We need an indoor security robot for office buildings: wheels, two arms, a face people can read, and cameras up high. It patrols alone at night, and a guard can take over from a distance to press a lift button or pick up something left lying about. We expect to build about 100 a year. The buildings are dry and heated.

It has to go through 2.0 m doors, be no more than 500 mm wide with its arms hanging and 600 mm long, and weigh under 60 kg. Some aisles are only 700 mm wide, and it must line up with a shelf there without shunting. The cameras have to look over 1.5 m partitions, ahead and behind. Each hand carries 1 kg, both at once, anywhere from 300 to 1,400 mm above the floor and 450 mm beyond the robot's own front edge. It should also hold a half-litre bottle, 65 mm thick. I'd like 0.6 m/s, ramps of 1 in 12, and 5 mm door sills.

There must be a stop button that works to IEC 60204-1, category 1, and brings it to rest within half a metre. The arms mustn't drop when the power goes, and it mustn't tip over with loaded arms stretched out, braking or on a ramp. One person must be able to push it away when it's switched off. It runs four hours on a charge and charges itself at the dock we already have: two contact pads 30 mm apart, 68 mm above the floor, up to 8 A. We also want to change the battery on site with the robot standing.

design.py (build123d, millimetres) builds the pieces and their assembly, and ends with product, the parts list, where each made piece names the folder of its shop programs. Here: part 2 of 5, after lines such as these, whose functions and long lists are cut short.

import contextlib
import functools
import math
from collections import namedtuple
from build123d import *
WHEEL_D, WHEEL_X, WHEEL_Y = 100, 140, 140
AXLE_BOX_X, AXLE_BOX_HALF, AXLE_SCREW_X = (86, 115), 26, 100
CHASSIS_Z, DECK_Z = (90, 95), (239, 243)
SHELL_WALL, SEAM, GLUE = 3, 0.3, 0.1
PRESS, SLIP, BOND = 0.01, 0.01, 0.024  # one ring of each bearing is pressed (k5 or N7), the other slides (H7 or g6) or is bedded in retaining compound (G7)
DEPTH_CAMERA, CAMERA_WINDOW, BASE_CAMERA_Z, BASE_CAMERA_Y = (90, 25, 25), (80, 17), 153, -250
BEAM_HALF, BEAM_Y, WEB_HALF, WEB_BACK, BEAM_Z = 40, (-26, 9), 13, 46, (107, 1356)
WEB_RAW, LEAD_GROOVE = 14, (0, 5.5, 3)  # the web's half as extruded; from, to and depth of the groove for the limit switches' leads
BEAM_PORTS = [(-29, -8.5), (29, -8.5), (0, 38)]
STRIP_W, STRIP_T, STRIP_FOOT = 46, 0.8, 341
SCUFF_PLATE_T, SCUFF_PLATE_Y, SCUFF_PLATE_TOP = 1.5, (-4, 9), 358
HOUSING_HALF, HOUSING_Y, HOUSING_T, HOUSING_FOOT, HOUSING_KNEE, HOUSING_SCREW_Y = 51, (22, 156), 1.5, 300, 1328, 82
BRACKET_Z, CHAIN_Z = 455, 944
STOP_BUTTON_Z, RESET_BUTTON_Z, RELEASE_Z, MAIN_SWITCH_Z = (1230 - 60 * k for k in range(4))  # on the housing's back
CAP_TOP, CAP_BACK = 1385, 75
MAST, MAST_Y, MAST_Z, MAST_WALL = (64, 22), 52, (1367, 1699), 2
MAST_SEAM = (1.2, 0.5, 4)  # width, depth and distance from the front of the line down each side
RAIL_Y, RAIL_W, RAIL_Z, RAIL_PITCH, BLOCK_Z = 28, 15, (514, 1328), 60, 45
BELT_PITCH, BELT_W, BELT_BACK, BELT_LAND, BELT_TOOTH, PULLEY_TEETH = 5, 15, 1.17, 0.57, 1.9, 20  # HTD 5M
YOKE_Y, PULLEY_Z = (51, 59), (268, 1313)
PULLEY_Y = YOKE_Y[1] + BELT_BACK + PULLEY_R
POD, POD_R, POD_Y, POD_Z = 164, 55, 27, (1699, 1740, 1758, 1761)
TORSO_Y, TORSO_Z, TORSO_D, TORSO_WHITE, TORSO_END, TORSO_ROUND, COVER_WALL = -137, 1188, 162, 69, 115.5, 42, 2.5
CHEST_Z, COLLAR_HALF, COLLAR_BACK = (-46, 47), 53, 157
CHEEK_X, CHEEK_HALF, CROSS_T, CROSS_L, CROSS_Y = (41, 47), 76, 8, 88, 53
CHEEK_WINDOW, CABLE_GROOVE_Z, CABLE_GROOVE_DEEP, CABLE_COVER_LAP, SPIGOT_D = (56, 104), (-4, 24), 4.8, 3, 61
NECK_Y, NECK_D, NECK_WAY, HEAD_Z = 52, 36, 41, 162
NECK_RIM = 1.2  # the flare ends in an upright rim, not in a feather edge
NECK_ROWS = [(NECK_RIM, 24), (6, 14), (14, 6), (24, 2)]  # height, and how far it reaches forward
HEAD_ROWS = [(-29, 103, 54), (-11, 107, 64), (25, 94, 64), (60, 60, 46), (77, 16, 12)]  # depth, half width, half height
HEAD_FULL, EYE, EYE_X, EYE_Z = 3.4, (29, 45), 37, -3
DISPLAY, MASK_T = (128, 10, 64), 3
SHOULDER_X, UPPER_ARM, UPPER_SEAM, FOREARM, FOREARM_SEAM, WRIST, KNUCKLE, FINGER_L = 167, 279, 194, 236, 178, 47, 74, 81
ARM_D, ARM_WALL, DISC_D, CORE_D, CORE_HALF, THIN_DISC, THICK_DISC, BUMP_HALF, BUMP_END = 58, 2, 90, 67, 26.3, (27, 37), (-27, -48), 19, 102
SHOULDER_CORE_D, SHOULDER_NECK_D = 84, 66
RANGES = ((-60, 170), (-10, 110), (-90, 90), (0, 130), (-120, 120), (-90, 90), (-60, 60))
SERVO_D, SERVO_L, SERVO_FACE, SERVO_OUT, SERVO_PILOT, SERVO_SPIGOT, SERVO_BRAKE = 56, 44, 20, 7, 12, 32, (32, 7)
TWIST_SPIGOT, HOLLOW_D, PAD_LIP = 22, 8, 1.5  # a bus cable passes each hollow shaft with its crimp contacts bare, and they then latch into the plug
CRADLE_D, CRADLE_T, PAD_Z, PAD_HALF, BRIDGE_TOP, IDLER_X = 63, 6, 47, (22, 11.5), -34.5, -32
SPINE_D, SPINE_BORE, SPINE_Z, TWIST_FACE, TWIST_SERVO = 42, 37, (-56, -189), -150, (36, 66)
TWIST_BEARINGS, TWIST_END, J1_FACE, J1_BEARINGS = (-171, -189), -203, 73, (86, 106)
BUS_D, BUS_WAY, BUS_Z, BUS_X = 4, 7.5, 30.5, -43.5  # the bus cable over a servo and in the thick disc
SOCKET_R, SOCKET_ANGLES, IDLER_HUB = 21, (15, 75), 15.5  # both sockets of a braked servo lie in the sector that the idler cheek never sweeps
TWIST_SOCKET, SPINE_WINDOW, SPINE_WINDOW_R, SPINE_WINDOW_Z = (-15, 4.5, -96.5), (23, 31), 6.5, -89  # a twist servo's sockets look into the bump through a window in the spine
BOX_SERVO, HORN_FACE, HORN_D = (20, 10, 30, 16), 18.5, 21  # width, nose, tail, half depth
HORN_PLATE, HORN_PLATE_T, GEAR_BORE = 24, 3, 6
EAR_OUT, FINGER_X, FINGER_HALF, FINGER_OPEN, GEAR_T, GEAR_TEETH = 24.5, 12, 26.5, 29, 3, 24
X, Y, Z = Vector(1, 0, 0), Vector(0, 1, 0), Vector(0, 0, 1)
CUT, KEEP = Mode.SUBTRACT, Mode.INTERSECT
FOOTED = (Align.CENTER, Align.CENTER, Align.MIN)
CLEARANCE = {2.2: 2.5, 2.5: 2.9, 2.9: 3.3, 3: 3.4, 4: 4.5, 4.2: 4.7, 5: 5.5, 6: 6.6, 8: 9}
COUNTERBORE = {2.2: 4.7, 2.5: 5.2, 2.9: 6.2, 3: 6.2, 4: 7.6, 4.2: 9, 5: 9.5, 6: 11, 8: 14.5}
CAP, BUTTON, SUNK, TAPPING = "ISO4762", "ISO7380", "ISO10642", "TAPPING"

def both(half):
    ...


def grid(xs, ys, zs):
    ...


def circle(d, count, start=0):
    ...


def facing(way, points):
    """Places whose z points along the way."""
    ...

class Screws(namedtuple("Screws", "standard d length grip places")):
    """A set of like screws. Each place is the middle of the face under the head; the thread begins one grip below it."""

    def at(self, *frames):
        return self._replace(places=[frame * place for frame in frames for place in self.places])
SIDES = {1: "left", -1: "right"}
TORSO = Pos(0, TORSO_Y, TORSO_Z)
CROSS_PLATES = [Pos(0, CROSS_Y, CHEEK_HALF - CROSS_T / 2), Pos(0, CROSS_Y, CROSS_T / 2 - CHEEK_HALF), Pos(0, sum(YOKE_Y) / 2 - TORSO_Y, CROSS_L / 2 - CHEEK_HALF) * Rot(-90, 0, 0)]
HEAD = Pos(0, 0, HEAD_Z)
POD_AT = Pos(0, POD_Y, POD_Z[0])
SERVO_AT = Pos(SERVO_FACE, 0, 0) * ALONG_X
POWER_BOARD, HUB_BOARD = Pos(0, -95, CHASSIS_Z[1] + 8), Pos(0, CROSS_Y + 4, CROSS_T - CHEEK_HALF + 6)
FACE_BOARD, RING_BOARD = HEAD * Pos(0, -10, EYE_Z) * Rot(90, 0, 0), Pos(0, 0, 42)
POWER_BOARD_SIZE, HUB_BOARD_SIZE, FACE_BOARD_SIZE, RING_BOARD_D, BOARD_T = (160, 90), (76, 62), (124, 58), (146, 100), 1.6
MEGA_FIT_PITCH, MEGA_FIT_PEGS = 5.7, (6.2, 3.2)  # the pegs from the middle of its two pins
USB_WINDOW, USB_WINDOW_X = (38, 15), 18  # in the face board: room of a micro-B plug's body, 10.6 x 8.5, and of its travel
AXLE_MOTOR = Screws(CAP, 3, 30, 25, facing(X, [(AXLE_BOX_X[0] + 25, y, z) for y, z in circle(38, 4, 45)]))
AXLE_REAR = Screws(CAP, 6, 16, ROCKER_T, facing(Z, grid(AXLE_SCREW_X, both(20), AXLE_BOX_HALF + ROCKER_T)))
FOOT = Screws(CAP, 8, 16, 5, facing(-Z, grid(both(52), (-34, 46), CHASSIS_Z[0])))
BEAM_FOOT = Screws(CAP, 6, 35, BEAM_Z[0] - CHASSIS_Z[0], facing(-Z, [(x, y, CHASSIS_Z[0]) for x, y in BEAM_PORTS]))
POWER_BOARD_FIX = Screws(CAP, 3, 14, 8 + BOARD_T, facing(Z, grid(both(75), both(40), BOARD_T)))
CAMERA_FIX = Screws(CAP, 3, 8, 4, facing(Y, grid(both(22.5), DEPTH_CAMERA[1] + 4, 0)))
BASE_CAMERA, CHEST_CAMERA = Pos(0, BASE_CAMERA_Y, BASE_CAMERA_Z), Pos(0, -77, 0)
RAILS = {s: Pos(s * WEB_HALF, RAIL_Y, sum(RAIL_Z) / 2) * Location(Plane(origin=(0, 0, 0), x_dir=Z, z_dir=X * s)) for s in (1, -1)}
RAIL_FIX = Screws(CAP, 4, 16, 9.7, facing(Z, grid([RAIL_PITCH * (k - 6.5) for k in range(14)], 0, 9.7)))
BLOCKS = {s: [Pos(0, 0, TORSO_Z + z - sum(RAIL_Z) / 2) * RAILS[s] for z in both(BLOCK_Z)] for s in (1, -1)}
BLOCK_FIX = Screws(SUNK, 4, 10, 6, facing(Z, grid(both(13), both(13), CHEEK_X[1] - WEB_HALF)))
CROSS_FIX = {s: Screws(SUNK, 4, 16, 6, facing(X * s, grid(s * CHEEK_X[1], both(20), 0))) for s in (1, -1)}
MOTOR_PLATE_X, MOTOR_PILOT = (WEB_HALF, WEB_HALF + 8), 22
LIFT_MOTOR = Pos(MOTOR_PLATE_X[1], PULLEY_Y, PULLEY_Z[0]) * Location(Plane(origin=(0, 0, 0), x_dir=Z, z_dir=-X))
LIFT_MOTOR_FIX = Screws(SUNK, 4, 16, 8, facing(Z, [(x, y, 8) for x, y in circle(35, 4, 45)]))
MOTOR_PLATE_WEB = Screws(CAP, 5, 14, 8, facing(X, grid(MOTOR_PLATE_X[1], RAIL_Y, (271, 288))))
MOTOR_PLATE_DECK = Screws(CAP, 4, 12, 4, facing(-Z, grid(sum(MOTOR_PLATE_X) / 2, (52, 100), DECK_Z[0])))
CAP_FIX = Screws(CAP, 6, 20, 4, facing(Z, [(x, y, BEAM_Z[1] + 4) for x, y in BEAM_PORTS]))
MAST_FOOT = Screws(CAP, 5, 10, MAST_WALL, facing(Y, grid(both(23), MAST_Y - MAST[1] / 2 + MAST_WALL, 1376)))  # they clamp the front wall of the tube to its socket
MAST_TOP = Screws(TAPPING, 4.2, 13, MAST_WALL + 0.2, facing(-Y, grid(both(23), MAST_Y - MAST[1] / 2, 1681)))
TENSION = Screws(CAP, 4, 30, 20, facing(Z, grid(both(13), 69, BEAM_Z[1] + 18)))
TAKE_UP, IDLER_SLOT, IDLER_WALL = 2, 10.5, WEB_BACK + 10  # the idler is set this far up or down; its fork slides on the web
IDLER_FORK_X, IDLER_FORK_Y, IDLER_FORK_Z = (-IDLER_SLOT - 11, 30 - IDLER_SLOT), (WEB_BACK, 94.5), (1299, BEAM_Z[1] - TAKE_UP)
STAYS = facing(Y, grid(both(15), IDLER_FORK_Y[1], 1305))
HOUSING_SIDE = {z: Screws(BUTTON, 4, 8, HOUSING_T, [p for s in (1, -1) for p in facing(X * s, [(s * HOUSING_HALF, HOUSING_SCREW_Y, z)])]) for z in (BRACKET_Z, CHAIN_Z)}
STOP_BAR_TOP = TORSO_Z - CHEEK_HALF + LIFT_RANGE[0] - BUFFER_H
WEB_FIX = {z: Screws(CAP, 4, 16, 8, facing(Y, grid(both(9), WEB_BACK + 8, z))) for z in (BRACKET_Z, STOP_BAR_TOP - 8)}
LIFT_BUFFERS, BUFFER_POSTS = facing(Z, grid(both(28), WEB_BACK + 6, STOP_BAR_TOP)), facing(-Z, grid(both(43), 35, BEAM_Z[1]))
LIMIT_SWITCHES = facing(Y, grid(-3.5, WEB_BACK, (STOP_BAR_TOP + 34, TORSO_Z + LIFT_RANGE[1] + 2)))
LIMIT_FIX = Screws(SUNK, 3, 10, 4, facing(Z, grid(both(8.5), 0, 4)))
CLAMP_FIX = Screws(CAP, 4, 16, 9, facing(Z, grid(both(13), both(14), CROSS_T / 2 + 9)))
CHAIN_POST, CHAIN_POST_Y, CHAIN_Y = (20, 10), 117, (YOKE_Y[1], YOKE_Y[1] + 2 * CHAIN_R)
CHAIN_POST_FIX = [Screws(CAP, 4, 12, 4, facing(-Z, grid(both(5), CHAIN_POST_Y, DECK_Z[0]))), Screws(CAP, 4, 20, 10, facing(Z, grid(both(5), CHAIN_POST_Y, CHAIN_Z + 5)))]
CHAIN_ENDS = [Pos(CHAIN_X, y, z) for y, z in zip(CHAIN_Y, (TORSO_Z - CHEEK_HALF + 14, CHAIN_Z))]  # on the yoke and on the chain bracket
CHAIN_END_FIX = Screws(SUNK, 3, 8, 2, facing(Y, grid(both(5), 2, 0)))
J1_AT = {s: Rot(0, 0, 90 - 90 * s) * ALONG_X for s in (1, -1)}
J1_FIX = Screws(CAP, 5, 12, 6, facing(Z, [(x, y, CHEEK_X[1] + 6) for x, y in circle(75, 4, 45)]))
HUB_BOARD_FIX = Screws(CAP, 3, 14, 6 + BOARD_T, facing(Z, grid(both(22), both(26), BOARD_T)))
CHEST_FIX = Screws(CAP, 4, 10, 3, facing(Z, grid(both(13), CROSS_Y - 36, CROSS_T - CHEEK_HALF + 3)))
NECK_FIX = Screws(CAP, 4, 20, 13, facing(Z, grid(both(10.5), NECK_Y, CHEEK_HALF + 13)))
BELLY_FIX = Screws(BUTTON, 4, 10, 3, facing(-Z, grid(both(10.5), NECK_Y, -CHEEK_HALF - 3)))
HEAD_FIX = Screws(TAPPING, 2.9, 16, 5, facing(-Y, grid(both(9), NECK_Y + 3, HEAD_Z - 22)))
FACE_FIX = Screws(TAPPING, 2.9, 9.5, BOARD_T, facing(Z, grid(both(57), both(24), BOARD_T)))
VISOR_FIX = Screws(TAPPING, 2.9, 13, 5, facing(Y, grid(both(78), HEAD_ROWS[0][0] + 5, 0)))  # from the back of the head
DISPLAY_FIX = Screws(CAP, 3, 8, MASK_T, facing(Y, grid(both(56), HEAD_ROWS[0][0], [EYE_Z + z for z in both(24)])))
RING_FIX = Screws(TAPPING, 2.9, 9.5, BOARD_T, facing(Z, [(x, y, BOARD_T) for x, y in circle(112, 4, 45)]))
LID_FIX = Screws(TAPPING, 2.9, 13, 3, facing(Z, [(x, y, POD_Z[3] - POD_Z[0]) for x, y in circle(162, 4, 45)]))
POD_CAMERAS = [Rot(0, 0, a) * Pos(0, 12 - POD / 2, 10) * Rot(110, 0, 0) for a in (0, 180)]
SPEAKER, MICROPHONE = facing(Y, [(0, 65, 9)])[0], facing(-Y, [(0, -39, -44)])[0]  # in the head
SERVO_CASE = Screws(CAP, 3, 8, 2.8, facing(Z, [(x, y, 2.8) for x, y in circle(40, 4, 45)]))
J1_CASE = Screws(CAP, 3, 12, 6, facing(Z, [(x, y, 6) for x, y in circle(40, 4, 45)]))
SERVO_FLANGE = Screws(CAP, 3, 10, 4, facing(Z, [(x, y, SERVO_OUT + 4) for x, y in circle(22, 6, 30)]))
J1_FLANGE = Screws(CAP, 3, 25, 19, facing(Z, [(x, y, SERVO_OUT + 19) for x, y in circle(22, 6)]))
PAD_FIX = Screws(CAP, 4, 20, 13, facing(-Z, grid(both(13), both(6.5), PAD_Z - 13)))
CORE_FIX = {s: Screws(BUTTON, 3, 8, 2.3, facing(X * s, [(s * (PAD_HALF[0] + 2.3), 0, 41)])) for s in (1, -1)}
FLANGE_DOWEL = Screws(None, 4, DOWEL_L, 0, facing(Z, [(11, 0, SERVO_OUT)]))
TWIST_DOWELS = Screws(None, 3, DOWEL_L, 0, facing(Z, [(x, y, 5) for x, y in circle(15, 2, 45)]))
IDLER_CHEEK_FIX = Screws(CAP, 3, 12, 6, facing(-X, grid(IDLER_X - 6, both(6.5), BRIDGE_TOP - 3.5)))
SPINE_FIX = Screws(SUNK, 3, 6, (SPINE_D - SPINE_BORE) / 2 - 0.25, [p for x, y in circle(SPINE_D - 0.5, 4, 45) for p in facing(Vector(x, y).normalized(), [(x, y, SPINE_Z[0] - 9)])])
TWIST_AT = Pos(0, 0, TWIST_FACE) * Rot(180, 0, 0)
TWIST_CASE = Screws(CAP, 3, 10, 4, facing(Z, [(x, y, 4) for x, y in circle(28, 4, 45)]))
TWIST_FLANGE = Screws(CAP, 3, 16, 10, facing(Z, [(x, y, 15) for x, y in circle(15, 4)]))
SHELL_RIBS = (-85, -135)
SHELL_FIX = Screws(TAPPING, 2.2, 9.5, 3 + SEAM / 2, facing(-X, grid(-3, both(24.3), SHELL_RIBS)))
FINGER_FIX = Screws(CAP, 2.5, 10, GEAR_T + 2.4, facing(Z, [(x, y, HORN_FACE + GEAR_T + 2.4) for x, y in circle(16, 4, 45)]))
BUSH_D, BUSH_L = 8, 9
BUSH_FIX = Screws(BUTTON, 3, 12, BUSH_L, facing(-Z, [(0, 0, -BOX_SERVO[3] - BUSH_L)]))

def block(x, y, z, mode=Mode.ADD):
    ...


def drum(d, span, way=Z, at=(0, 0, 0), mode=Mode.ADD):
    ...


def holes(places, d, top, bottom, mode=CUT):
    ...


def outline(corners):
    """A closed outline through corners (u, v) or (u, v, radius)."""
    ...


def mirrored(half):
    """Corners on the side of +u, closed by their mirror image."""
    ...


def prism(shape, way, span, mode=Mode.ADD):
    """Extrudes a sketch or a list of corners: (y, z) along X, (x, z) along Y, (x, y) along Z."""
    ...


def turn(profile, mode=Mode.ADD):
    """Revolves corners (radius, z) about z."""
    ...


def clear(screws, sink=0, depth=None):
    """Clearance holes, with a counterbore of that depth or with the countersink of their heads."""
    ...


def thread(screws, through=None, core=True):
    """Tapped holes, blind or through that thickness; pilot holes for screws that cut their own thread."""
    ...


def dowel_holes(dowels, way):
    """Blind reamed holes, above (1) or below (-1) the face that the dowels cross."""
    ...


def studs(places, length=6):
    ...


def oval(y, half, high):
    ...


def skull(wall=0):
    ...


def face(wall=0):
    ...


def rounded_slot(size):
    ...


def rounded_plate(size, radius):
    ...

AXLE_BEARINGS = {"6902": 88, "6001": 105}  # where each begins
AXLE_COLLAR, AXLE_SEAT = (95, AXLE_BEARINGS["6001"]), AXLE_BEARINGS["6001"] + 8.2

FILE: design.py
def make_axle_housing():
    with BuildPart() as housing:
        prism(rounded_plate((2 * AXLE_BOX_HALF,) * 2, 2), X, AXLE_BOX_X)
        drum(28 + SLIP, (AXLE_BOX_X[0], AXLE_SEAT), X, mode=CUT)  # seat of the bearings 6902 and 6001, between this lip and the motor's spigot
        drum(24, AXLE_BOX_X, X, mode=CUT)
        clear(AXLE_MOTOR, sink=5)
        thread(AXLE_REAR)
        with Locations(*facing(X, [(AXLE_BOX_X[0], 0, 0)])):
            Cone(14.5, 13.9, 0.6, align=FOOTED, mode=CUT)
    return housing.part


AXLE_D, AXLE_TIP, KEY, KEY_FLOOR, KEY_X = 12 + PRESS, WHEEL_X + 16, 4, 3.5, (125, 145)
AXLE_BORE, MOTOR_KEY, KEY_PROUD = (AXLE_BEARINGS["6902"], 102), 3, 1.4  # KEY_PROUD: the depth of a hub's keyway for a key 3 x 3, DIN 6885
AXLE_PROFILE = [(4, AXLE_BORE[0]), (7.2, AXLE_BORE[0]), ((15 + PRESS) / 2, AXLE_BORE[0] + 0.3), ((15 + PRESS) / 2, AXLE_COLLAR[0]), (8.4, AXLE_COLLAR[0]), (8.4, AXLE_COLLAR[1]),
                (AXLE_D / 2, AXLE_COLLAR[1]), (AXLE_D / 2, AXLE_TIP - 0.5), (AXLE_D / 2 - 0.5, AXLE_TIP), (0, AXLE_TIP), (0, AXLE_BORE[1]), (4, AXLE_BORE[1])]


def make_axle():
    with BuildPart() as axle:
        turn(AXLE_PROFILE)
        thread(Screws(CAP, 6, 13.4, 0, facing(Z, [(0, 0, AXLE_TIP)])))
        block((0, 4 + KEY_PROUD), both(MOTOR_KEY / 2), (AXLE_BORE[0], AXLE_BORE[1] - 1), CUT)  # keyway of the motor's shaft
        drum(4.5, both(10), X, (0, 0, AXLE_BORE[1] - 1), CUT)  # the broach's run-out
        prism(Pos(0, sum(KEY_X) / 2) * Rot(0, 0, 90) * rounded_slot((KEY_X[1] - KEY_X[0], KEY)), Y, (KEY_FLOOR, AXLE_D), CUT)  # keyway DIN 6885, 4 x 4
    return axle.part


def ring_profile(inner, outer, length, edge=0.3):
    a, b = inner / 2, outer / 2
    return [(a, 0), (b - edge, 0), (b, edge), (b, length - edge), (b - edge, length), (a, length)]


def turned(profile):
    with BuildPart() as piece:
        turn(profile)
    return piece.part


# Column and lift
def make_column_foot():
    with BuildPart() as foot:
        prism(mirrored([(63, -45, 10), (63, 57, 10)]), Z, (CHASSIS_Z[1], BEAM_Z[0]))
        clear(BEAM_FOOT)
        thread(FOOT, through=12)
    return foot.part


def beam_section():
    (front, back), (left, right, deep) = BEAM_Y, LEAD_GROOVE
    with BuildSketch() as section:
        add(outline(mirrored([(STRIP_W / 2 + 0.2, front + STRIP_T + GLUE), (STRIP_W / 2 + 0.2, front), (BEAM_HALF, front, 5), (BEAM_HALF, back, 2), (WEB_RAW, back, 1), (WEB_RAW, WEB_BACK, 1)])))
        add(outline(mirrored([(BEAM_HALF - 3, front + 4, 2), (BEAM_HALF - 3, -15, 1), (22.5, -15, 5), (22.5, -2, 5), (BEAM_HALF - 3, -2, 1), (BEAM_HALF - 3, back - 3, 2)])), mode=CUT)
        add(outline(mirrored([(6, back + 1, 2), (6, 31.5, 2)])), mode=CUT)
        add(outline([(left, WEB_BACK + 1), (left, WEB_BACK - deep, 1), (right, WEB_BACK - deep, 1), (right, WEB_BACK + 1)]), mode=CUT)
        with Locations(*BEAM_PORTS):
            Circle(2.5, mode=CUT)
    return section.sketch


def make_column_beam():
    with BuildPart() as beam:
        prism(beam_section(), Z, BEAM_Z)
        for s in (1, -1):  # the rails' seats, each with a datum edge, are milled in one clamping
            block((s * WEB_HALF, s * 20), (RAIL_Y - RAIL_W / 2, WEB_BACK), BEAM_Z, CUT)
        for screws in (BEAM_FOOT, CAP_FIX):
            thread(screws, core=False)
        for screws in (RAIL_FIX.at(*RAILS.values()), MOTOR_PLATE_WEB):
            thread(screws, through=7.5)
        for screws in (*WEB_FIX.values(), LIMIT_FIX.at(*LIMIT_SWITCHES)):
            thread(screws)
    return beam.part


def make_front_strip():
    with BuildPart() as strip:
        block(both(STRIP_W / 2), (BEAM_Y[0], BEAM_Y[0] + STRIP_T), (STRIP_FOOT, BEAM_Z[1] - 0.5))
    return strip.part


def make_scuff_plate():  # on each side of the column, where the top cover slides by
    with BuildPart() as plate:
        prism(Pos(sum(SCUFF_PLATE_Y) / 2, (HOUSING_FOOT + SCUFF_PLATE_TOP) / 2) * rounded_plate((SCUFF_PLATE_Y[1] - SCUFF_PLATE_Y[0], SCUFF_PLATE_TOP - HOUSING_FOOT), 1), X, both(SCUFF_PLATE_T / 2))
    return plate.part


HOUSING_BEND, HOUSING_WELD_Y, LID_ANGLE, LID_RUN, LID_HALF, PANEL_HOLE = 2, 130, 55, 79, 47, 22.3
BUTTONS = facing(Y, grid(0, HOUSING_Y[1], (STOP_BUTTON_Z, RESET_BUTTON_Z, RELEASE_Z)))
MAIN_SWITCH, SWITCH_HOLE = Location(Plane(origin=(0, HOUSING_Y[1], MAIN_SWITCH_Z), x_dir=X, z_dir=Y)), (30.2, 22.2)  # the standard cut-out of a 30 x 22 rocker switch
LID_SLOPE = math.tan(math.radians(90 - LID_ANGLE))
HOUSING_SIDE_EDGE = [(HOUSING_Y[1] - 4.5, HOUSING_FOOT), (HOUSING_Y[0], HOUSING_FOOT), (HOUSING_Y[0], BEAM_Z[1] - 0.5), (CAP_BACK + 0.5, BEAM_Z[1] - 0.5),
                     *[(y, HOUSING_KNEE + (HOUSING_Y[1] - y) * LID_SLOPE) for y in (CAP_BACK + 0.5, HOUSING_Y[1] - 4.5)], (HOUSING_Y[1] - 4.5, HOUSING_KNEE - 4)]


@functools.cache
def housing_sheet():
    front, back, t, r = *HOUSING_Y, HOUSING_T, HOUSING_BEND
    with BuildPart() as housing:
        prism(mirrored([(HOUSING_HALF - t, back - t, r), (HOUSING_HALF - t, front), (HOUSING_HALF, front), (HOUSING_HALF, back, r + t)]), Z, (HOUSING_FOOT, CAP_TOP))
        prism(HOUSING_SIDE_EDGE[1:] + [(back + 1, HOUSING_SIDE_EDGE[-1][1]), (back + 1, HOUSING_FOOT)], X, both(60), KEEP)
        tip, lean = (back - LID_RUN, HOUSING_KNEE + LID_RUN * LID_SLOPE), math.radians(LID_ANGLE)
        prism([(back, HOUSING_KNEE - 5), (back, HOUSING_KNEE, r + t), tip, (tip[0] - t * math.cos(lean), tip[1] - t * math.sin(lean)), (back - t, HOUSING_KNEE - t * math.tan(lean / 2), r), (back - t, HOUSING_KNEE - 5)],
              X, both(LID_HALF))
        for screws in HOUSING_SIDE.values():
            clear(screws)
        for place in STAYS:  # slots that follow the idler's setting
            prism(Pos(place.position.X, place.position.Z) * Rot(0, 0, 90) * rounded_slot((CLEARANCE[4] + 2 * TAKE_UP, CLEARANCE[4])), Y, (back - 5, back + 1), CUT)
        holes(BUTTONS, PANEL_HOLE, 1, -5)
        with Locations(MAIN_SWITCH):
            Box(*SWITCH_HOLE, 10, mode=CUT)
    return housing.part


def housing_part(mode):  # the channel is too deep for the brake, so its left side is welded on
    with BuildPart() as part:
        add(housing_sheet())
        block((HOUSING_HALF - HOUSING_T - 0.1, 60), (0, HOUSING_WELD_Y), (HOUSING_FOOT - 1, CAP_TOP), mode)
    return part.part


def make_rear_housing():
    return housing_part(CUT)


def make_housing_side():
    return housing_part(KEEP)


def make_housing_bracket():
    inner = HOUSING_HALF - HOUSING_T
    with BuildPart() as bracket:
        prism(mirrored([(20, WEB_BACK + 8, 4), (inner - 13, 68, 6), (inner - 13, 90, 2), (inner, 90, 2), (inner, 62, 6), (26, WEB_BACK, 6)]), Z, (BRACKET_Z - 5, BRACKET_Z + 5))
        clear(WEB_FIX[BRACKET_Z])
        thread(HOUSING_SIDE[BRACKET_Z])
    return bracket.part


def make_chain_bracket():  # holds the fixed end of the energy chain and the middle of the housing; the cables pass behind it
    inner = HOUSING_HALF - HOUSING_T
    with BuildPart() as bracket:
        prism(mirrored([(inner - 8, CHAIN_POST_Y - 9, 6), (inner - 8, 75, 2), (inner, 75, 2), (inner, CHAIN_Y[1], 3)]), Z, (CHAIN_Z - 5, CHAIN_Z + 5))
        clear(CHAIN_POST_FIX[1])
        thread(CHAIN_END_FIX.at(CHAIN_ENDS[1]))
        thread(HOUSING_SIDE[CHAIN_Z], through=8)
    return bracket.part


def make_chain_post():  # keeps bracket and chain in place while the housing is off
    with BuildPart() as post:
        block(both(CHAIN_POST[0] / 2), [CHAIN_POST_Y + y for y in both(CHAIN_POST[1] / 2)], (DECK_Z[1], CHAIN_Z - 5))
        for screws in CHAIN_POST_FIX:
            thread(screws)
    return post.part


def make_stop_bar():
    with BuildPart() as bar:
        block(both(36), (WEB_BACK, WEB_BACK + 12), (STOP_BAR_TOP - 16, STOP_BAR_TOP))
        clear(WEB_FIX[STOP_BAR_TOP - 8], sink=5)
        thread(studs(LIFT_BUFFERS))
    return bar.part


def make_motor_plate():
    with BuildPart() as plate:
        prism([(RAIL_Y - 7, DECK_Z[1]), (106, DECK_Z[1]), (106, 296, 12), (RAIL_Y - 7, 296, 3)], X, MOTOR_PLATE_X)
        holes([LIFT_MOTOR], MOTOR_PILOT, 9, -1)
        clear(LIFT_MOTOR_FIX.at(LIFT_MOTOR))
        clear(MOTOR_PLATE_WEB)
        thread(MOTOR_PLATE_DECK)
    return plate.part


def make_column_cap():
    front = BEAM_Y[0] - 1
    with BuildPart() as cap:
        prism(mirrored([(BEAM_HALF + 1, front, 6), (BEAM_HALF + 1, -6, 8), (HOUSING_HALF, 2, 6), (HOUSING_HALF, CAP_BACK, 2)]), Z, (BEAM_Z[1], CAP_TOP))
        prism(Pos(0, MAST_Y + 0.2) * rounded_plate((MAST[0] + 0.4, MAST[1] + 0.4), 3.2), Z, (MAST_Z[0], CAP_TOP), CUT)
        prism(mirrored([(20, -19, 6), (20, 4), (36, 12, 6), (36, 25, 6)]), Z, (BEAM_Z[1], CAP_TOP - 4), CUT)
        prism(mirrored([(6, 46, 5.5), (6, CAP_BACK + 8)]), Z, (BEAM_Z[1], MAST_Z[0] + 0.5), CUT)  # way of the mast's harness
        clear(CAP_FIX, sink=30)
        clear(TENSION, sink=15)
        holes(MAST_FOOT.places, COUNTERBORE[5], CAP_BACK, 0)
        thread(MAST_FOOT)
        thread(studs(BUFFER_POSTS))
    return cap.part


def make_idler_fork():
    with BuildPart() as fork:
        block(IDLER_FORK_X, IDLER_FORK_Y, IDLER_FORK_Z)
        prism(mirrored([(IDLER_SLOT, IDLER_FORK_Z[0] - 1), (IDLER_SLOT, PULLEY_Z[1] + 22, 5.5)]), Y, (IDLER_WALL, 100), CUT)
        drum(8, (0, 30), X, (0, PULLEY_Y, PULLEY_Z[1]), CUT)
        drum(6, (-30, 0), X, (0, PULLEY_Y, PULLEY_Z[1]), CUT)  # tapped M6 for the shoulder screw
        thread(TENSION)
        thread(studs(STAYS))
    return fork.part


def mast_section():
    with BuildSketch() as section:
        with Locations((0, MAST_Y)):
            RectangleRounded(*MAST, 3)
            RectangleRounded(MAST[0] - 2 * MAST_WALL, MAST[1] - 2 * MAST_WALL, 1, mode=CUT)
            with Locations(*[(x, MAST_SEAM[2] - MAST[1] / 2) for x in both(MAST[0] / 2)]):
                RectangleRounded(2 * MAST_SEAM[1], MAST_SEAM[0], 0.4, mode=CUT)
    return section.sketch


def make_mast():
    with BuildPart() as mast:
        prism(mast_section(), Z, MAST_Z)
        clear(MAST_FOOT, sink=MAST[1])
        clear(MAST_TOP)
    return mast.part


CHEEK_BACK, COVER_Z = YOKE_Y[1] + 1 - TORSO_Y, (CABLE_GROOVE_Z[0] - CABLE_COVER_LAP, CABLE_GROOVE_Z[1] + CABLE_COVER_LAP)
CABLE_GROOVES = ((COVER_Z, STRIP_T + GLUE), (CABLE_GROOVE_Z, CABLE_GROOVE_DEEP))  # heights and depth


def carriage_cheek(s):
    span, (front, rear) = (s * CHEEK_X[0], s * CHEEK_X[1]), CHEEK_WINDOW
    with BuildPart() as cheek:
        prism([(CHEEK_BACK, -CHEEK_HALF, 3), (CHEEK_BACK, CHEEK_HALF, 3), (2, CHEEK_HALF, 10), (-48, 26, 25), (-48, -26, 25), (2, -CHEEK_HALF, 10)], X, span)
        drum(SPIGOT_D, span, X, mode=CUT)
        prism([(front, -50, 12), (rear, -50, 12), (rear, 50, 12), (front, 50, 12)], X, span, CUT)
        if s < 0:  # the torso's cables pass the column in a groove, under a flush cover
            for z, deep in CABLE_GROOVES:
                block((span[1], span[1] + deep), (rear, CHEEK_BACK), z, CUT)
        clear(BLOCK_FIX.at(*[TORSO.inverse() * place for place in BLOCKS[s]]))
        clear(CROSS_FIX[s].at(*CROSS_PLATES))
        thread(J1_FIX.at(J1_AT[s]), through=6)
    return cheek.part


def make_cable_cover():
    with BuildPart() as cover:
        prism([(CHEEK_WINDOW[1], COVER_Z[0] + SEAM, 2), (CHEEK_BACK, COVER_Z[0] + SEAM, 2), (CHEEK_BACK, COVER_Z[1] - SEAM, 2), (CHEEK_WINDOW[1], COVER_Z[1] - SEAM, 2)], X, (-CHEEK_X[1], STRIP_T - CHEEK_X[1]))
    return cover.part


def make_carriage_cheek_left():
    return carriage_cheek(1)


def make_carriage_cheek_right():
    return carriage_cheek(-1)


HEAD_WAY, WAY_D = (0, NECK_WAY - CROSS_Y), 16


def make_cross_plate():  # one plate serves as roof, floor and yoke of the carriage; its edges are milled to the width over the rails' blocks
    floor, yoke = CROSS_PLATES[1].inverse(), (TORSO * CROSS_PLATES[2]).inverse()
    with BuildPart() as plate:
        block(both(CHEEK_X[0]), both(CROSS_L / 2), both(CROSS_T / 2))
        for screws in CROSS_FIX.values():
            thread(screws)
        for screws in (CLAMP_FIX, CHAIN_END_FIX.at(yoke * CHAIN_ENDS[0]), HUB_BOARD_FIX.at(floor * HUB_BOARD), CHEST_FIX.at(floor), BELLY_FIX.at(floor)):
            thread(screws, through=CROSS_T)
        drum(WAY_D, both(CROSS_T), at=(*HEAD_WAY, 0), mode=CUT)
    return plate.part


CLAMP_FLOOR = CROSS_T / 2 + BELT_BACK + BELT_LAND
GROOVE, GROOVE_FLOOR, GROOVES = (19, 3.2), CLAMP_FLOOR + BELT_TOOTH + 0.3, 7  # for the teeth of an HTD 5M belt


def make_belt_clamp():
    with BuildPart() as clamp:
        prism(rounded_plate((36, 40), 3), Z, (CROSS_T / 2, CROSS_T / 2 + 9))
        block(both(BELT_W / 2 + 0.25), both(21), (0, CLAMP_FLOOR), CUT)
        for k in range(GROOVES):
            prism(Pos(0, BELT_PITCH * (k - GROOVES // 2)) * rounded_slot(GROOVE), Z, (0, GROOVE_FLOOR), CUT)
        clear(CLAMP_FIX)
    return clamp.part


# Pod
POD_TOP = [z - POD_Z[0] for z in POD_Z]


def make_pod_bowl():
    spigot = (MAST[0] - 2 * MAST_WALL - 0.4, MAST[1] - 2 * MAST_WALL - 0.4)
    with BuildPart() as bowl:
        loft([Pos(0, 0, z) * rounded_plate((POD - 2 * inset,) * 2, POD_R - inset) for z, inset in ((0, 5), (8, 1.5), (18, 0), (POD_TOP[1], 0))], ruled=True)
        loft([Pos(0, 0, z) * rounded_plate((POD - 2 * inset,) * 2, POD_R - inset) for z, inset in ((3, 6.5), (9, 4), (18, 2.5), (POD_TOP[1], 2.5))], ruled=True, mode=CUT)
        for a in (0, 180):  # a scoop round each camera
            with Locations(Rot(0, 0, a) * Pos(0, 11 - POD / 2, 1)):
                Box(46, 17, 24, align=FOOTED)
        for place in POD_CAMERAS:
            with Locations(place * Pos(0, -5, 0)):
                Cone(14, 22, 16, align=FOOTED, mode=CUT)
        holes(POD_CAMERAS, 14.2, 1, -16)
        prism(Pos(0, MAST_Y - POD_Y) * rounded_plate(spigot, 1.5), Z, (-28, 1))
        prism(Pos(0, MAST_Y - POD_Y) * rounded_plate((30, 12), 3), Z, (-29, 4), CUT)
        holes(RING_FIX.at(RING_BOARD).places, 8, -BOARD_T, -BOARD_T - 40, Mode.ADD)
        holes(LID_FIX.places, 8, -LID_FIX.grip, 2 - POD_TOP[3], Mode.ADD)
        thread(RING_FIX.at(RING_BOARD))
        thread(LID_FIX)
        thread(MAST_TOP.at(POD_AT.inverse()))
    return bowl.part


def make_light_ring():
    with BuildPart() as ring:
        prism(rounded_plate((POD, POD), POD_R), Z, POD_TOP[1:3])
        prism(rounded_plate((POD - 5, POD - 5), POD_R - 2.5), Z, POD_TOP[1:3], CUT)
        for x, y in circle(177, 4, 45):  # ribs that centre it on the bowl's posts
            drum(6.6, POD_TOP[1:3], at=(x, y, 0))
    return ring.part

def make_pod_lid():
    with BuildPart() as lid:
        prism(rounded_plate((POD, POD), POD_R), Z, POD_TOP[2:])
        drum(PANEL_HOLE, POD_TOP[2:], mode=CUT)
        clear(LID_FIX)
    return lid.part


# Torso and head
def torso_body():
    """The barrel with the collar that reaches back round the column, hollow."""
    r, column = TORSO_D / 2, BEAM_Y[0] - TORSO_Y - 2
    drum(TORSO_D, both(TORSO_WHITE), X)
    prism(mirrored([(COLLAR_HALF, -r, 3), (COLLAR_HALF, r, 3)]), Y, (0, COLLAR_BACK))
    drum(TORSO_D - 2 * COVER_WALL, both(TORSO_WHITE - 3), X, mode=CUT)
    drum(TORSO_D - 2 * COVER_WALL - 5, both(TORSO_WHITE), X, mode=CUT)
    block(both(COLLAR_HALF - COVER_WALL), (0, COLLAR_BACK), both(r - COVER_WALL), CUT)
    block(both(BEAM_HALF + 2), (column, COLLAR_BACK), both(r), CUT)
    block(both(COLLAR_HALF - COVER_WALL), (BEAM_Y[1] - TORSO_Y - 2, COLLAR_BACK), both(r), CUT)


def make_torso_shell_upper():
    with BuildPart() as shell:
        torso_body()
        prism([(-90, CHEST_Z[1] + SEAM), (0, CHEST_Z[1] + SEAM), (0, SEAM / 2), (170, SEAM / 2), (170, 90), (-90, 90)], X, both(80), KEEP)
        block(both(22), (NECK_Y - 26, NECK_Y + 20), (CHEEK_HALF, TORSO_D / 2 - 1))
        clear(NECK_FIX)
        drum(WAY_D + 1.5, (70, 90), at=(0, NECK_WAY, 0), mode=CUT)
    return shell.part


def make_torso_shell_lower():
    with BuildPart() as shell:
        torso_body()
        prism([(-90, CHEST_Z[0] - SEAM), (0, CHEST_Z[0] - SEAM), (0, -SEAM / 2), (170, -SEAM / 2), (170, -90), (-90, -90)], X, both(80), KEEP)
        block(both(20), (NECK_Y - 12, NECK_Y + 12), (1 - TORSO_D / 2, -CHEEK_HALF))
        clear(BELLY_FIX, sink=3)
    return shell.part


def make_chest_panel():
    back, floor = CHEST_CAMERA.position.Y + DEPTH_CAMERA[1], CROSS_T - CHEEK_HALF
    with BuildPart() as panel:
        torso_body()
        block(both(80), (-90, -30), CHEST_Z, KEEP)
        with BuildPart():  # cage of the camera
            block(both(DEPTH_CAMERA[0] / 2 + 4), (-80, back), both(DEPTH_CAMERA[2] / 2 + 3))
            drum(TORSO_D - 2, both(60), X, mode=KEEP)
        block(both(34), (back, back + 4), (-32, DEPTH_CAMERA[2] / 2 + 3))
        prism([(back, -30), (back + 4, -30), (-8, floor + 12), (2, floor + 3), (CROSS_Y - 30, floor + 3), (CROSS_Y - 30, floor), (0, floor), (-11, floor + 10), (back, -34)], X, both(20))
        block((-DEPTH_CAMERA[0] / 2 - 0.3, 60), (CHEST_CAMERA.position.Y, back), both(DEPTH_CAMERA[2] / 2 + 0.3), CUT)
        block((60, TORSO_WHITE), (CHEST_CAMERA.position.Y, back), both(DEPTH_CAMERA[2] / 2 + 0.3), CUT)
        prism(rounded_slot(CAMERA_WINDOW), Y, (-90, -70), CUT)
        clear(CAMERA_FIX.at(CHEST_CAMERA))
        clear(CHEST_FIX)
    return panel.part


def make_end_ring():
    r, w, start = TORSO_D / 2, COVER_WALL, TORSO_WHITE + SEAM
    lip = r - w - 2.5 - SEAM
    return turned([(25, TORSO_END), (r, TORSO_END, TORSO_ROUND), (r, start), (lip, start), (lip, TORSO_WHITE - 3 - SEAM), (r - w - SEAM, TORSO_WHITE - 3 - SEAM), (r - w - SEAM, TORSO_WHITE - 5.5),
                   (lip - 2, TORSO_WHITE - 5.5), (lip - 2, start + 2), (r - 2, start + 2), (r - 2, TORSO_END - 2, TORSO_ROUND - 2), (25, TORSO_END - 2)])


def make_neck():
    foot = TORSO_D / 2
    sections = [Pos(0, NECK_Y - reach / 2, foot + z) * Rot(0, 0, 90) * rounded_slot((NECK_D + reach, NECK_D)) for z, reach in NECK_ROWS]
    with BuildPart() as neck:
        loft(sections)
        extrude(sections[0], amount=NECK_RIM, dir=-Z)
        block(both(15), (NECK_Y + 3, NECK_Y + 8), (foot + 8, HEAD_Z - 15))  # the head's post and its rib
        block(both(5.5), (NECK_Y - 4, NECK_Y + 3), (foot + 8, HEAD_Z - 15))
        clear(NECK_FIX, sink=60)
        drum(WAY_D - 2, (70, 120), at=(0, NECK_WAY, 0), mode=CUT)
        clear(HEAD_FIX)
    return neck.part


def make_head_shell():
    with BuildPart() as shell:
        add(skull())
        add(skull(COVER_WALL), mode=CUT)
        prism(Plane.XZ.to_local_coords(Face(Wire([Edge.make_spline(oval(0, HEAD_ROWS[0][1] - 4, HEAD_ROWS[0][2] - 4), periodic=True)]))), Y, (-35, -24), CUT)
        with BuildPart():  # posts of face board and visor, pad of the neck and seat of the speaker
            holes(VISOR_FIX.places, 10, 100, -VISOR_FIX.grip, Mode.ADD)
            holes([SPEAKER], 40, 14, -3, Mode.ADD)
            holes(FACE_FIX.at(HEAD.inverse() * FACE_BOARD).places, 8, -BOARD_T, -110, Mode.ADD)
            block(both(15), (NECK_Y + 8, 80), (-29, -15))
            with BuildPart(mode=KEEP):
                add(skull(1))
                block(both(85), (-40, -20), both(35))
        prism(Pos(0, NECK_Y - 2) * Rot(0, 0, 90) * rounded_slot((NECK_D + 9, NECK_D + 1)), Z, (-80, -40), CUT)
        holes([SPEAKER], 36 + 2 * GLUE, 0, -6)
        holes([SPEAKER], 30, 4, 0)
        holes([SPEAKER * Pos(x, y, 0) for x, y in [(0, 0), *circle(16, 6)]], 4, 16, 0)
        thread(FACE_FIX.at(HEAD.inverse() * FACE_BOARD))
        thread(HEAD_FIX.at(HEAD.inverse()))
        clear(VISOR_FIX, sink=100)
    return shell.part


def make_visor():  # a smoked window over the display
    with BuildPart() as visor:
        add(face())
        block(both(120), (-60, HEAD_ROWS[0][0] - SEAM / 2), both(70), KEEP)
        add(face(COVER_WALL), mode=CUT)
        holes([MICROPHONE], 2, 15, 0)
    return visor.part


def make_face_mask():  # carries display and microphone behind the visor
    back = HEAD_ROWS[0][0]
    with BuildPart() as mask:
        block(both(120), (back - MASK_T, back), both(70))
        holes(VISOR_FIX.places, 8, -VISOR_FIX.grip, -VISOR_FIX.length - 3, Mode.ADD)
        holes([MICROPHONE], 7, 10, -10, Mode.ADD)
        add(face(COVER_WALL + GLUE), mode=KEEP)
        prism(Pos(0, EYE_Z) * rounded_plate((90, 36), 4), Y, (-40, back), CUT)
        holes([MICROPHONE], 4 + GLUE, 0, -11)
        holes([MICROPHONE], 3, 15, 0)
        thread(VISOR_FIX)
        clear(DISPLAY_FIX)
    return mask.part


def circuit_board(size, screws, arm_plugs=()):
    with BuildPart() as board:
        prism(rounded_plate(size, 3), Z, (0, BOARD_T))
        holes(screws.places, 3.2, 1, -3)
        for x, y in arm_plugs:  # pegs of the Mega-Fit sockets
            holes([Pos(x + across, y + MEGA_FIT_PEGS[1]) for across in both(MEGA_FIT_PEGS[0])], 3, 3, -1)
    return board.part


def make_power_board():
    return circuit_board(POWER_BOARD_SIZE, POWER_BOARD_FIX, [POWER_PORTS[side] for side in SIDES.values()])


def make_hub_board():
    return circuit_board(HUB_BOARD_SIZE, HUB_BOARD_FIX, [HUB_PORTS[f"{side} inlet"] for side in SIDES.values()])


def make_face_board():
    with BuildPart() as board:
        add(circuit_board(FACE_BOARD_SIZE, FACE_FIX))
        prism(Pos(USB_WINDOW_X, 0) * rounded_plate(USB_WINDOW, 1.5), Z, (0, BOARD_T), CUT)
    return board.part


def make_ring_board():
    with BuildPart() as board:
        drum(RING_BOARD_D[0], (0, BOARD_T))
        drum(RING_BOARD_D[1], (0, BOARD_T), mode=CUT)
        holes(RING_FIX.places, 3.2, 1, -3)
    return board.part


# The arms' metal
# Each servo is centred by its spigot in the piece that holds its shaft's bearings. These are pressed on the shaft and slide into their bore, where compound sets once the flange is screwed tight.
PAD_SLOT = 2 * PAD_HALF[1] + 0.05  # across a shaft's end; it clocks the next link
J1_END, J1_SEAT = SHOULDER_X - PAD_Z, J1_BEARINGS[1] + 7
J1_HOUSING_PROFILE = [(SERVO_D / 2 + 0.2, CHEEK_X[1] - 4), (SPIGOT_D / 2 - 0.65, CHEEK_X[1] - 4), (SPIGOT_D / 2 - 0.15, CHEEK_X[1] - 3.5), (SPIGOT_D / 2 - 0.15, CHEEK_X[1]),
                      (43.5, CHEEK_X[1]), (44, CHEEK_X[1] + 0.5), (44, CHEEK_X[1] + 5.5), (43.5, CHEEK_X[1] + 6), (31, CHEEK_X[1] + 6), (31, J1_SEAT - 0.5), (30.5, J1_SEAT),
                      (26.5, J1_SEAT), (26 + BOND / 2, J1_SEAT - 0.5), (26 + BOND / 2, J1_BEARINGS[0] - 1), (24, J1_BEARINGS[0] - 1), (24, J1_FACE + 6), (SERVO_SPIGOT / 2, J1_FACE + 6), (SERVO_SPIGOT / 2, J1_FACE), (SERVO_D / 2 + 0.2, J1_FACE)]
J1_SHAFT_PROFILE = [(SERVO_PILOT / 2, J1_FACE + SERVO_OUT), (14.5, J1_FACE + SERVO_OUT), (15, J1_FACE + SERVO_OUT + 0.5), (15, J1_FACE + 11), (19.5, J1_FACE + 11), (20 + PRESS / 2, J1_FACE + 11.5), (20 + PRESS / 2, J1_SEAT),
                    (21.75, J1_SEAT), (21.75, J1_END + PAD_LIP - 0.5), (21.25, J1_END + PAD_LIP), (SERVO_PILOT / 2, J1_END + PAD_LIP)]
J1_SPACER_PROFILE = ring_profile(40.1, 43.5, J1_BEARINGS[1] - J1_BEARINGS[0] - 7)
TWIST_SPACER_PROFILE = ring_profile(25.1, 28.5, TWIST_BEARINGS[0] - TWIST_BEARINGS[1] - 7)
SPINE_PROFILE = [(SPINE_BORE / 2 + 0.5, SPINE_Z[0]), (SPINE_D / 2, SPINE_Z[0]), (SPINE_D / 2, SPINE_Z[1] + 0.5), (SPINE_D / 2 - 0.5, SPINE_Z[1]), (19, SPINE_Z[1]), (18.5 + BOND / 2, SPINE_Z[1] + 0.5),
                 (18.5 + BOND / 2, TWIST_BEARINGS[0] + 8), (17.25, TWIST_BEARINGS[0] + 8), (17.25, TWIST_FACE - 4), (TWIST_SPIGOT / 2, TWIST_FACE - 4), (TWIST_SPIGOT / 2, TWIST_FACE), (SPINE_BORE / 2, TWIST_FACE), (SPINE_BORE / 2, SPINE_Z[0] - 0.5)]


def make_shoulder_housing():
    with BuildPart() as housing:
        turn(J1_HOUSING_PROFILE)
        clear(J1_FIX)
        clear(J1_CASE.at(Pos(0, 0, J1_FACE)))
    return housing.part


J1_SHAFT_IN_JOINT, J1_FLANGE_AT = Pos(0, 0, SHOULDER_X) * Rot(180, 0, 0), Pos(0, 0, J1_FACE) * Rot(0, 0, 30)


def make_shoulder_shaft():
    with BuildPart() as shaft:
        turn(J1_SHAFT_PROFILE)
        block(both(25), both(PAD_SLOT / 2), (J1_END, J1_END + PAD_LIP), CUT)
        clear(J1_FLANGE.at(Pos(0, 0, J1_FACE)), sink=25)
        dowel_holes(FLANGE_DOWEL.at(J1_FLANGE_AT), 1)
        thread(PAD_FIX.at(J1_SHAFT_IN_JOINT.inverse()))
    return shaft.part


def make_shoulder_spacer():
    return turned(J1_SPACER_PROFILE)


def make_twist_spacer():
    return turned(TWIST_SPACER_PROFILE)


def cradle_outline():
    with BuildSketch() as sketch:
        Circle(CRADLE_D / 2)
        add(outline(mirrored([(PAD_HALF[1], 20), (PAD_HALF[1], PAD_Z)])))
        fillet([v for v in sketch.vertices() if 20 < v.Y < CRADLE_D / 2], 5.2)
    return sketch.sketch


def make_cradle():
    back, front = SERVO_FACE - SERVO_L, SERVO_FACE + CRADLE_T
    with BuildPart() as cradle:
        drum(CRADLE_D, (back, front), X)
        prism(cradle_outline(), X, both(PAD_HALF[0]))
        block((back, SERVO_FACE), both(40), (-40, 10), CUT)
        drum(SERVO_D + 0.4, (back, SERVO_FACE), X, mode=CUT)
        drum(SERVO_SPIGOT, (SERVO_FACE, front), X, mode=CUT)
        clear(SERVO_CASE.at(SERVO_AT), sink=4)
        clear(PAD_FIX, sink=12)
        for screws in CORE_FIX.values():
            thread(screws)
        drum(15, (20, PAD_Z), mode=CUT)  # way of the bus cable
        drum(BUS_WAY, (back, 0), X, (0, 0, BUS_Z + 0.5), CUT)
    return cradle.part


def cheek_outline(hub, flank):
    with BuildSketch() as sketch:
        Circle(hub)
        add(outline(mirrored([(10.5, BRIDGE_TOP - 7, 2.5), (10.5, BRIDGE_TOP), flank])))
    return sketch.sketch


def make_idler_cheek():
    with BuildPart() as cheek:
        prism(cheek_outline(IDLER_HUB, (14.8, -4.5)), X, (IDLER_X - 6, IDLER_X))
        drum(24 - PRESS, (IDLER_X - 5, IDLER_X), X, mode=CUT)  # seat of the bearing 6802
        drum(21, (IDLER_X - 6, IDLER_X), X, mode=CUT)
        clear(IDLER_CHEEK_FIX)
    return cheek.part


BRIDGE_COLLAR, BRIDGE_LEDGE = SPINE_Z[0] + 3, BRIDGE_TOP - 7.5


def make_drive_yoke():  # cheek, bridge and spigot in one, as the joint's whole torque passes them
    collar, ledge, face_x = BRIDGE_COLLAR, BRIDGE_LEDGE, SERVO_FACE + SERVO_OUT
    with BuildPart() as yoke:
        drum(SPINE_D, (SPINE_Z[0], ledge))
        prism(mirrored([(30, SPINE_Z[0]), (30, collar), (10.5, collar, 7.2), (10.5, ledge)]), X, both(30), KEEP)
        block((IDLER_X, face_x + 4), both(10.5), (ledge, BRIDGE_TOP))
        prism(cheek_outline(19, (18, -6)), X, (face_x, face_x + 4))
        drum(SPINE_BORE - 0.05, (SPINE_Z[0] - 17, SPINE_Z[0]))
        chamfer(yoke.edges().sort_by(Axis.Z)[0], 0.5)
        drum(28, (SPINE_Z[0] - 17, SPINE_Z[0]), mode=CUT)
        drum(SERVO_PILOT, (face_x, face_x + 4), X, mode=CUT)
        clear(SERVO_FLANGE.at(SERVO_AT))
        holes(FLANGE_DOWEL.at(SERVO_AT).places, FLANGE_DOWEL.d, 5, -1)
        thread(IDLER_CHEEK_FIX)
        thread(SPINE_FIX, through=5)
    return yoke.part


def make_spine():
    with BuildPart() as spine:
        turn(SPINE_PROFILE)
        clear(TWIST_CASE.at(TWIST_AT))
        clear(SPINE_FIX, depth=4)
        prism(Pos(0, SPINE_WINDOW_Z) * rounded_plate(SPINE_WINDOW, SPINE_WINDOW_R), X, (-SPINE_D, 0), CUT)
    return spine.part


TWIST_CUP = 21.5  # room of the flange's screws


def twist_profile(end):
    top, floor, lip = TWIST_FACE - 5, TWIST_FACE - 5 - TWIST_FLANGE.grip, end - PAD_LIP
    return [(HOLLOW_D / 2, top), (10.4, top), (10.7, top - 0.3), (10.7, top - 4), (12, top - 4), (12.5 + PRESS / 2, top - 4.5), (12.5 + PRESS / 2, SPINE_Z[1]), (14.25, SPINE_Z[1]),
            (14.25, end + 12), (18.5, end + 12), (19, end + 11.5), (19, lip + 0.5), (18.5, lip), (TWIST_CUP / 2, lip), (TWIST_CUP / 2, floor), (HOLLOW_D / 2, floor)]


def twist_shaft(end):
    with BuildPart() as shaft:
        turn(twist_profile(end))
        block(both(25), both(PAD_SLOT / 2), (end - PAD_LIP, end), CUT)
        clear(TWIST_FLANGE.at(TWIST_AT))
        dowel_holes(TWIST_DOWELS.at(TWIST_AT), 1)
        thread(PAD_FIX.at(Pos(0, 0, end - PAD_Z)))
    return shaft.part


def make_upper_twist_shaft():
    return twist_shaft(PAD_Z - UPPER_ARM)


def make_forearm_twist_shaft():
    return twist_shaft(TWIST_END)


BUSH_PROFILE = ring_profile(3.2, BUSH_D, BUSH_L)
GEAR_SPIGOT, FINGER_SHAFT_D = (GEAR_BORE - 0.03, HORN_FACE + GEAR_T - 0.3), 8  # diameter and top; the shaft runs in a reamed bore
FINGER_SHAFT_PROFILE = [(0, -BOX_SERVO[3]), (3.7, -BOX_SERVO[3]), (FINGER_SHAFT_D / 2 - 0.025, 0.3 - BOX_SERVO[3]), (FINGER_SHAFT_D / 2 - 0.025, 12.5), (HORN_D / 2 - 0.3, 12.5), (HORN_D / 2, 12.8), (HORN_D / 2, HORN_FACE - 0.3),
                        (HORN_D / 2 - 0.3, HORN_FACE), (GEAR_SPIGOT[0] / 2, HORN_FACE), (GEAR_SPIGOT[0] / 2, GEAR_SPIGOT[1] - 0.3), (GEAR_SPIGOT[0] / 2 - 0.3, GEAR_SPIGOT[1]), (0, GEAR_SPIGOT[1])]


def make_idler_bush():
    return turned(BUSH_PROFILE)


def make_finger_shaft():
    with BuildPart() as shaft:
        turn(FINGER_SHAFT_PROFILE)
        thread(FINGER_FIX, through=6)
        thread(BUSH_FIX)
    return shaft.part


GEAR_MODULE, GEAR_BACKLASH = 2 * FINGER_X / GEAR_TEETH, 0.08
GEAR_PHASE = 90 / GEAR_TEETH  # a quarter pitch, so that two like gears mesh
GEAR_BLANK = ring_profile(GEAR_BORE, GEAR_MODULE * (GEAR_TEETH + 2), GEAR_T, 0.1)


def make_finger_gear():
    pitch = FINGER_X
    base, root, tip = pitch * math.cos(math.radians(20)), pitch - 1.25 * GEAR_MODULE, pitch + GEAR_MODULE
    involute = lambda r: math.tan(a := math.acos(min(base / r, 1))) - a
    half = lambda r: (math.pi * GEAR_MODULE / 2 - GEAR_BACKLASH) / (2 * pitch) + involute(pitch) - involute(r)
    point = lambda r, a: (r * math.cos(a), r * math.sin(a))
    with BuildPart() as gear:
        with BuildSketch():
            with BuildLine():
                for k in range(GEAR_TEETH):
                    a, b = 2 * math.pi * k / GEAR_TEETH, 2 * math.pi * (k + 1) / GEAR_TEETH
                    for s in (-1, 1):
                        Line(point(root, a + s * half(base)), point(base, a + s * half(base)))
                        ThreePointArc(*[point(r, a + s * half(r)) for r in (base, pitch, tip)])
                    ThreePointArc(point(tip, a - half(tip)), point(tip, a), point(tip, a + half(tip)))
                    ThreePointArc(point(root, a + half(base)), point(root, (a + b) / 2), point(root, b - half(base)))
            make_face()
        extrude(amount=GEAR_T)
        drum(2 * GEAR_BLANK[0][0], (0, GEAR_T), mode=CUT)
        clear(FINGER_FIX.at(Rot(0, 0, -GEAR_PHASE) * Pos(0, 0, -HORN_FACE)))
    return gear.part


# The arms' covers, drawn for the left arm, which folds toward -y
def fold_room(angle, inset, way):
    """What the next link needs when the joint is folded: beyond a plane through the axis at that angle from the link."""
    a = math.radians(angle)
    along, across = Vector(-math.sin(a), way * math.cos(a)), Vector(-math.cos(a), -way * math.sin(a))
    return [tuple(along * u + across * v)[:2] for u, v in ((-60, -inset), (130, -inset), (130, 70), (-60, 70))]


ELBOW_FOLD, SHOULDER_FOLD = (180 - RANGES[3][1]) / 2 - 0.4, (90 + RANGES[1][0]) / 2 - 0.4


def sector(start, end, reach=90):
    """Corners of a wedge about the x axis, in degrees from -z toward +y."""
    return [(0, 0)] + [(reach * math.sin(a), -reach * math.cos(a)) for a in (math.radians(start + (end - start) * k / 4) for k in range(5))]


def core_body(at_shoulder, inset):
    """The drum round a servo with the stub that leads to the link before; with an inset, the room inside it."""
    d, top, fold = (SHOULDER_NECK_D, SHOULDER_X - TORSO_END - 0.8, SHOULDER_FOLD) if at_shoulder else (ARM_D, UPPER_ARM - UPPER_SEAM - 0.5, ELBOW_FOLD)
    with BuildPart() as body:
        drum(d - 2 * inset, (0, top + inset))
        for s in (1, -1):
            drum(DISC_D + 3 + 2 * inset, (s * (CORE_HALF - inset), s * 60), X, mode=CUT)
        prism(fold_room(fold, inset, 1), X, both(60), CUT)
        if at_shoulder:
            block((CORE_HALF - inset, 60), both(60), (0, 60), CUT)  # the flat on the neck's front
            with BuildPart():
                drum(SHOULDER_CORE_D - 2 * inset, (inset - CORE_HALF + 4, CORE_HALF - inset), X)
                prism(sector(44 + 2.2 * inset, 180), X, both(60), KEEP)
        drum(CORE_D - 2 * inset, both(CORE_HALF - inset), X)
    return body.part


@functools.cache
def core_cover(at_shoulder, s):
    with BuildPart() as cover:
        add(core_body(at_shoulder, 0))
        add(core_body(at_shoulder, 1.6), mode=CUT)
        drum(CRADLE_D + 0.6, both(40), X, mode=CUT)
        prism(offset(cradle_outline(), 0.3, mode=Mode.PRIVATE), X, both(PAD_HALF[0] + 0.3), CUT)
        block((s * SEAM / 2, s * 60), both(60), both(100), KEEP)
        drum(BUS_WAY, (-40, 0), X, (0, 0, BUS_Z + 0.5), CUT)
        holes(CORE_FIX[s].places, 9.5, 1.9, -CORE_FIX[s].grip, Mode.ADD)
        with BuildPart():  # a pad that spreads the screw's load
            block((s * (PAD_HALF[0] + 0.3), s * 40), (-17, 12), (35.5, 50 if at_shoulder else 56))
            add(core_body(at_shoulder, 0.8), mode=KEEP)
        clear(CORE_FIX[s], sink=5)
        if s > 0 and not at_shoulder:  # the window at the front
            block((16, 25), (-40, -20), (-16, 5), CUT)
    return cover.part


def link_body(at_shoulder, inset):
    """The tube of a link with both discs and the bump over the cable loop; with an inset, the room inside it."""
    end, fold = (UPPER_SEAM, SHOULDER_FOLD) if at_shoulder else (FOREARM_SEAM, ELBOW_FOLD)
    with BuildPart() as body:
        drum(ARM_D - 2 * inset, (-end - inset, -10))
        prism(fold_room(fold, inset, -1), X, both(60), CUT)
        if at_shoulder:  # the shroud on the outer side
            with BuildPart():
                drum(DISC_D - 2 * inset, both(THIN_DISC[0] + 3), X)
                prism(sector(0, 107), X, both(60), KEEP)
        with BuildPart():
            prism(mirrored([(BUMP_HALF - inset, inset - BUMP_END, 6 - inset), (BUMP_HALF + 1 - inset, -20)]), X, (THICK_DISC[1] + inset, -THIN_DISC[0] + 0.5))
            block((-THIN_DISC[0] + 0.5, 0), both(BUMP_HALF - inset), (inset - BUMP_END + 6, -58))
        for span, edge in ((THIN_DISC, 1), (THICK_DISC, -1)):
            with BuildPart() as disc:
                drum(DISC_D - 2 * inset, (span[0] + edge * 0.8 * inset, span[1] - edge * inset), X)
                if not inset:
                    fillet(disc.edges().filter_by(GeomType.CIRCLE).sort_by(Axis.X)[-(edge > 0)], 2.5)
    return body.part


@functools.cache
def link_cover(at_shoulder):
    with BuildPart() as cover:
        add(link_body(at_shoulder, 0))
        add(link_body(at_shoulder, ARM_WALL), mode=CUT)
        drum(SHOULDER_CORE_D + 1.6 if at_shoulder else CORE_D + 2, both(THIN_DISC[0]), X, mode=CUT)
        drum(CORE_D + 3, both(THIN_DISC[0] + 3), X, mode=CUT)
        block((IDLER_X - 1, THIN_DISC[0] + 5), both(11.5), (BRIDGE_TOP - 8.3, 0), CUT)  # way of the fork
        block((-THIN_DISC[0] - 1, 0), both(9), (-60, BRIDGE_TOP), CUT)  # no feather edge is left under the bump
        for z in SHELL_RIBS:  # ribs that grip the spine
            drum(ARM_D - 2, (z - 4, z + 4))
        drum(SPINE_D, (SHELL_RIBS[1] - 5, SHELL_RIBS[0] + 5), mode=CUT)
        block((-ARM_D / 2 - 1, 0), both(10), (ARM_WALL - BUMP_END, SHELL_RIBS[0] + 5), CUT)  # way of the twist servo's leads
    return cover.part


@functools.cache
def link_shell(at_shoulder, s):
    with BuildPart() as shell:
        add(link_cover(at_shoulder))
        block((s * SEAM / 2, s * 60), both(60), (-220, 60), KEEP)
        if s > 0:
            thread(SHELL_FIX)
        else:
            clear(SHELL_FIX, sink=25)
    return shell.part


def other_arm(piece):
    return mirror(piece, Plane.XZ)


def make_shoulder_cover_front_left():
    return core_cover(True, 1)


def make_shoulder_cover_rear_left():
    return core_cover(True, -1)


def make_elbow_cover_outer_left():
    return core_cover(False, 1)


def make_elbow_cover_inner_left():
    return core_cover(False, -1)


def make_upper_arm_shell_front_left():
    return link_shell(True, 1)


def make_upper_arm_shell_rear_left():
    return link_shell(True, -1)


def make_forearm_shell_outer_left():
    return link_shell(False, 1)


def make_forearm_shell_inner_left():
    return link_shell(False, -1)


def make_shoulder_cover_front_right():
    return other_arm(core_cover(True, 1))


def make_shoulder_cover_rear_right():
    return other_arm(core_cover(True, -1))


def make_elbow_cover_outer_right():
    return other_arm(core_cover(False, 1))


def make_elbow_cover_inner_right():
    return other_arm(core_cover(False, -1))


def make_upper_arm_shell_front_right():
    return other_arm(link_shell(True, 1))


def make_upper_arm_shell_rear_right():
    return other_arm(link_shell(True, -1))


def make_forearm_shell_outer_right():
    return other_arm(link_shell(False, 1))


def make_forearm_shell_inner_right():
    return other_arm(link_shell(False, -1))


# Wrist and hand
EAR_R, CAP_X, WRIST_PORTS = 18, 31.5, ((-8, -5), (3, -5))
CUFF_RELIEF = 7  # a bevel on the cuff's rim between the ears: at full bend the gripper's lead passes between it and the palm
TAIL_SOCKET = facing(-Y, [(22, -BOX_SERVO[0] / 2, 0)])[0]  # in a box servo's side; it takes the lead from the bend servo to the tilt servo, and the gripper's


def servo_pocket(place, side):
    """The window that a box servo slides into; its tail and the side with the screws lie against the walls."""
    width, nose, tail, depth = BOX_SERVO
    with Locations(place * Pos((tail - nose - 0.3) / 2, 0.15 * side, 0)):
        Box(nose + tail + 0.3, width + 0.3, 50, mode=CUT)
    holes([place], HORN_D + 0.8, 25, depth - 3.3)


def horn_plate_outline(gap):
    return rounded_plate((HORN_PLATE + 2 * gap,) * 2, 5 + gap)
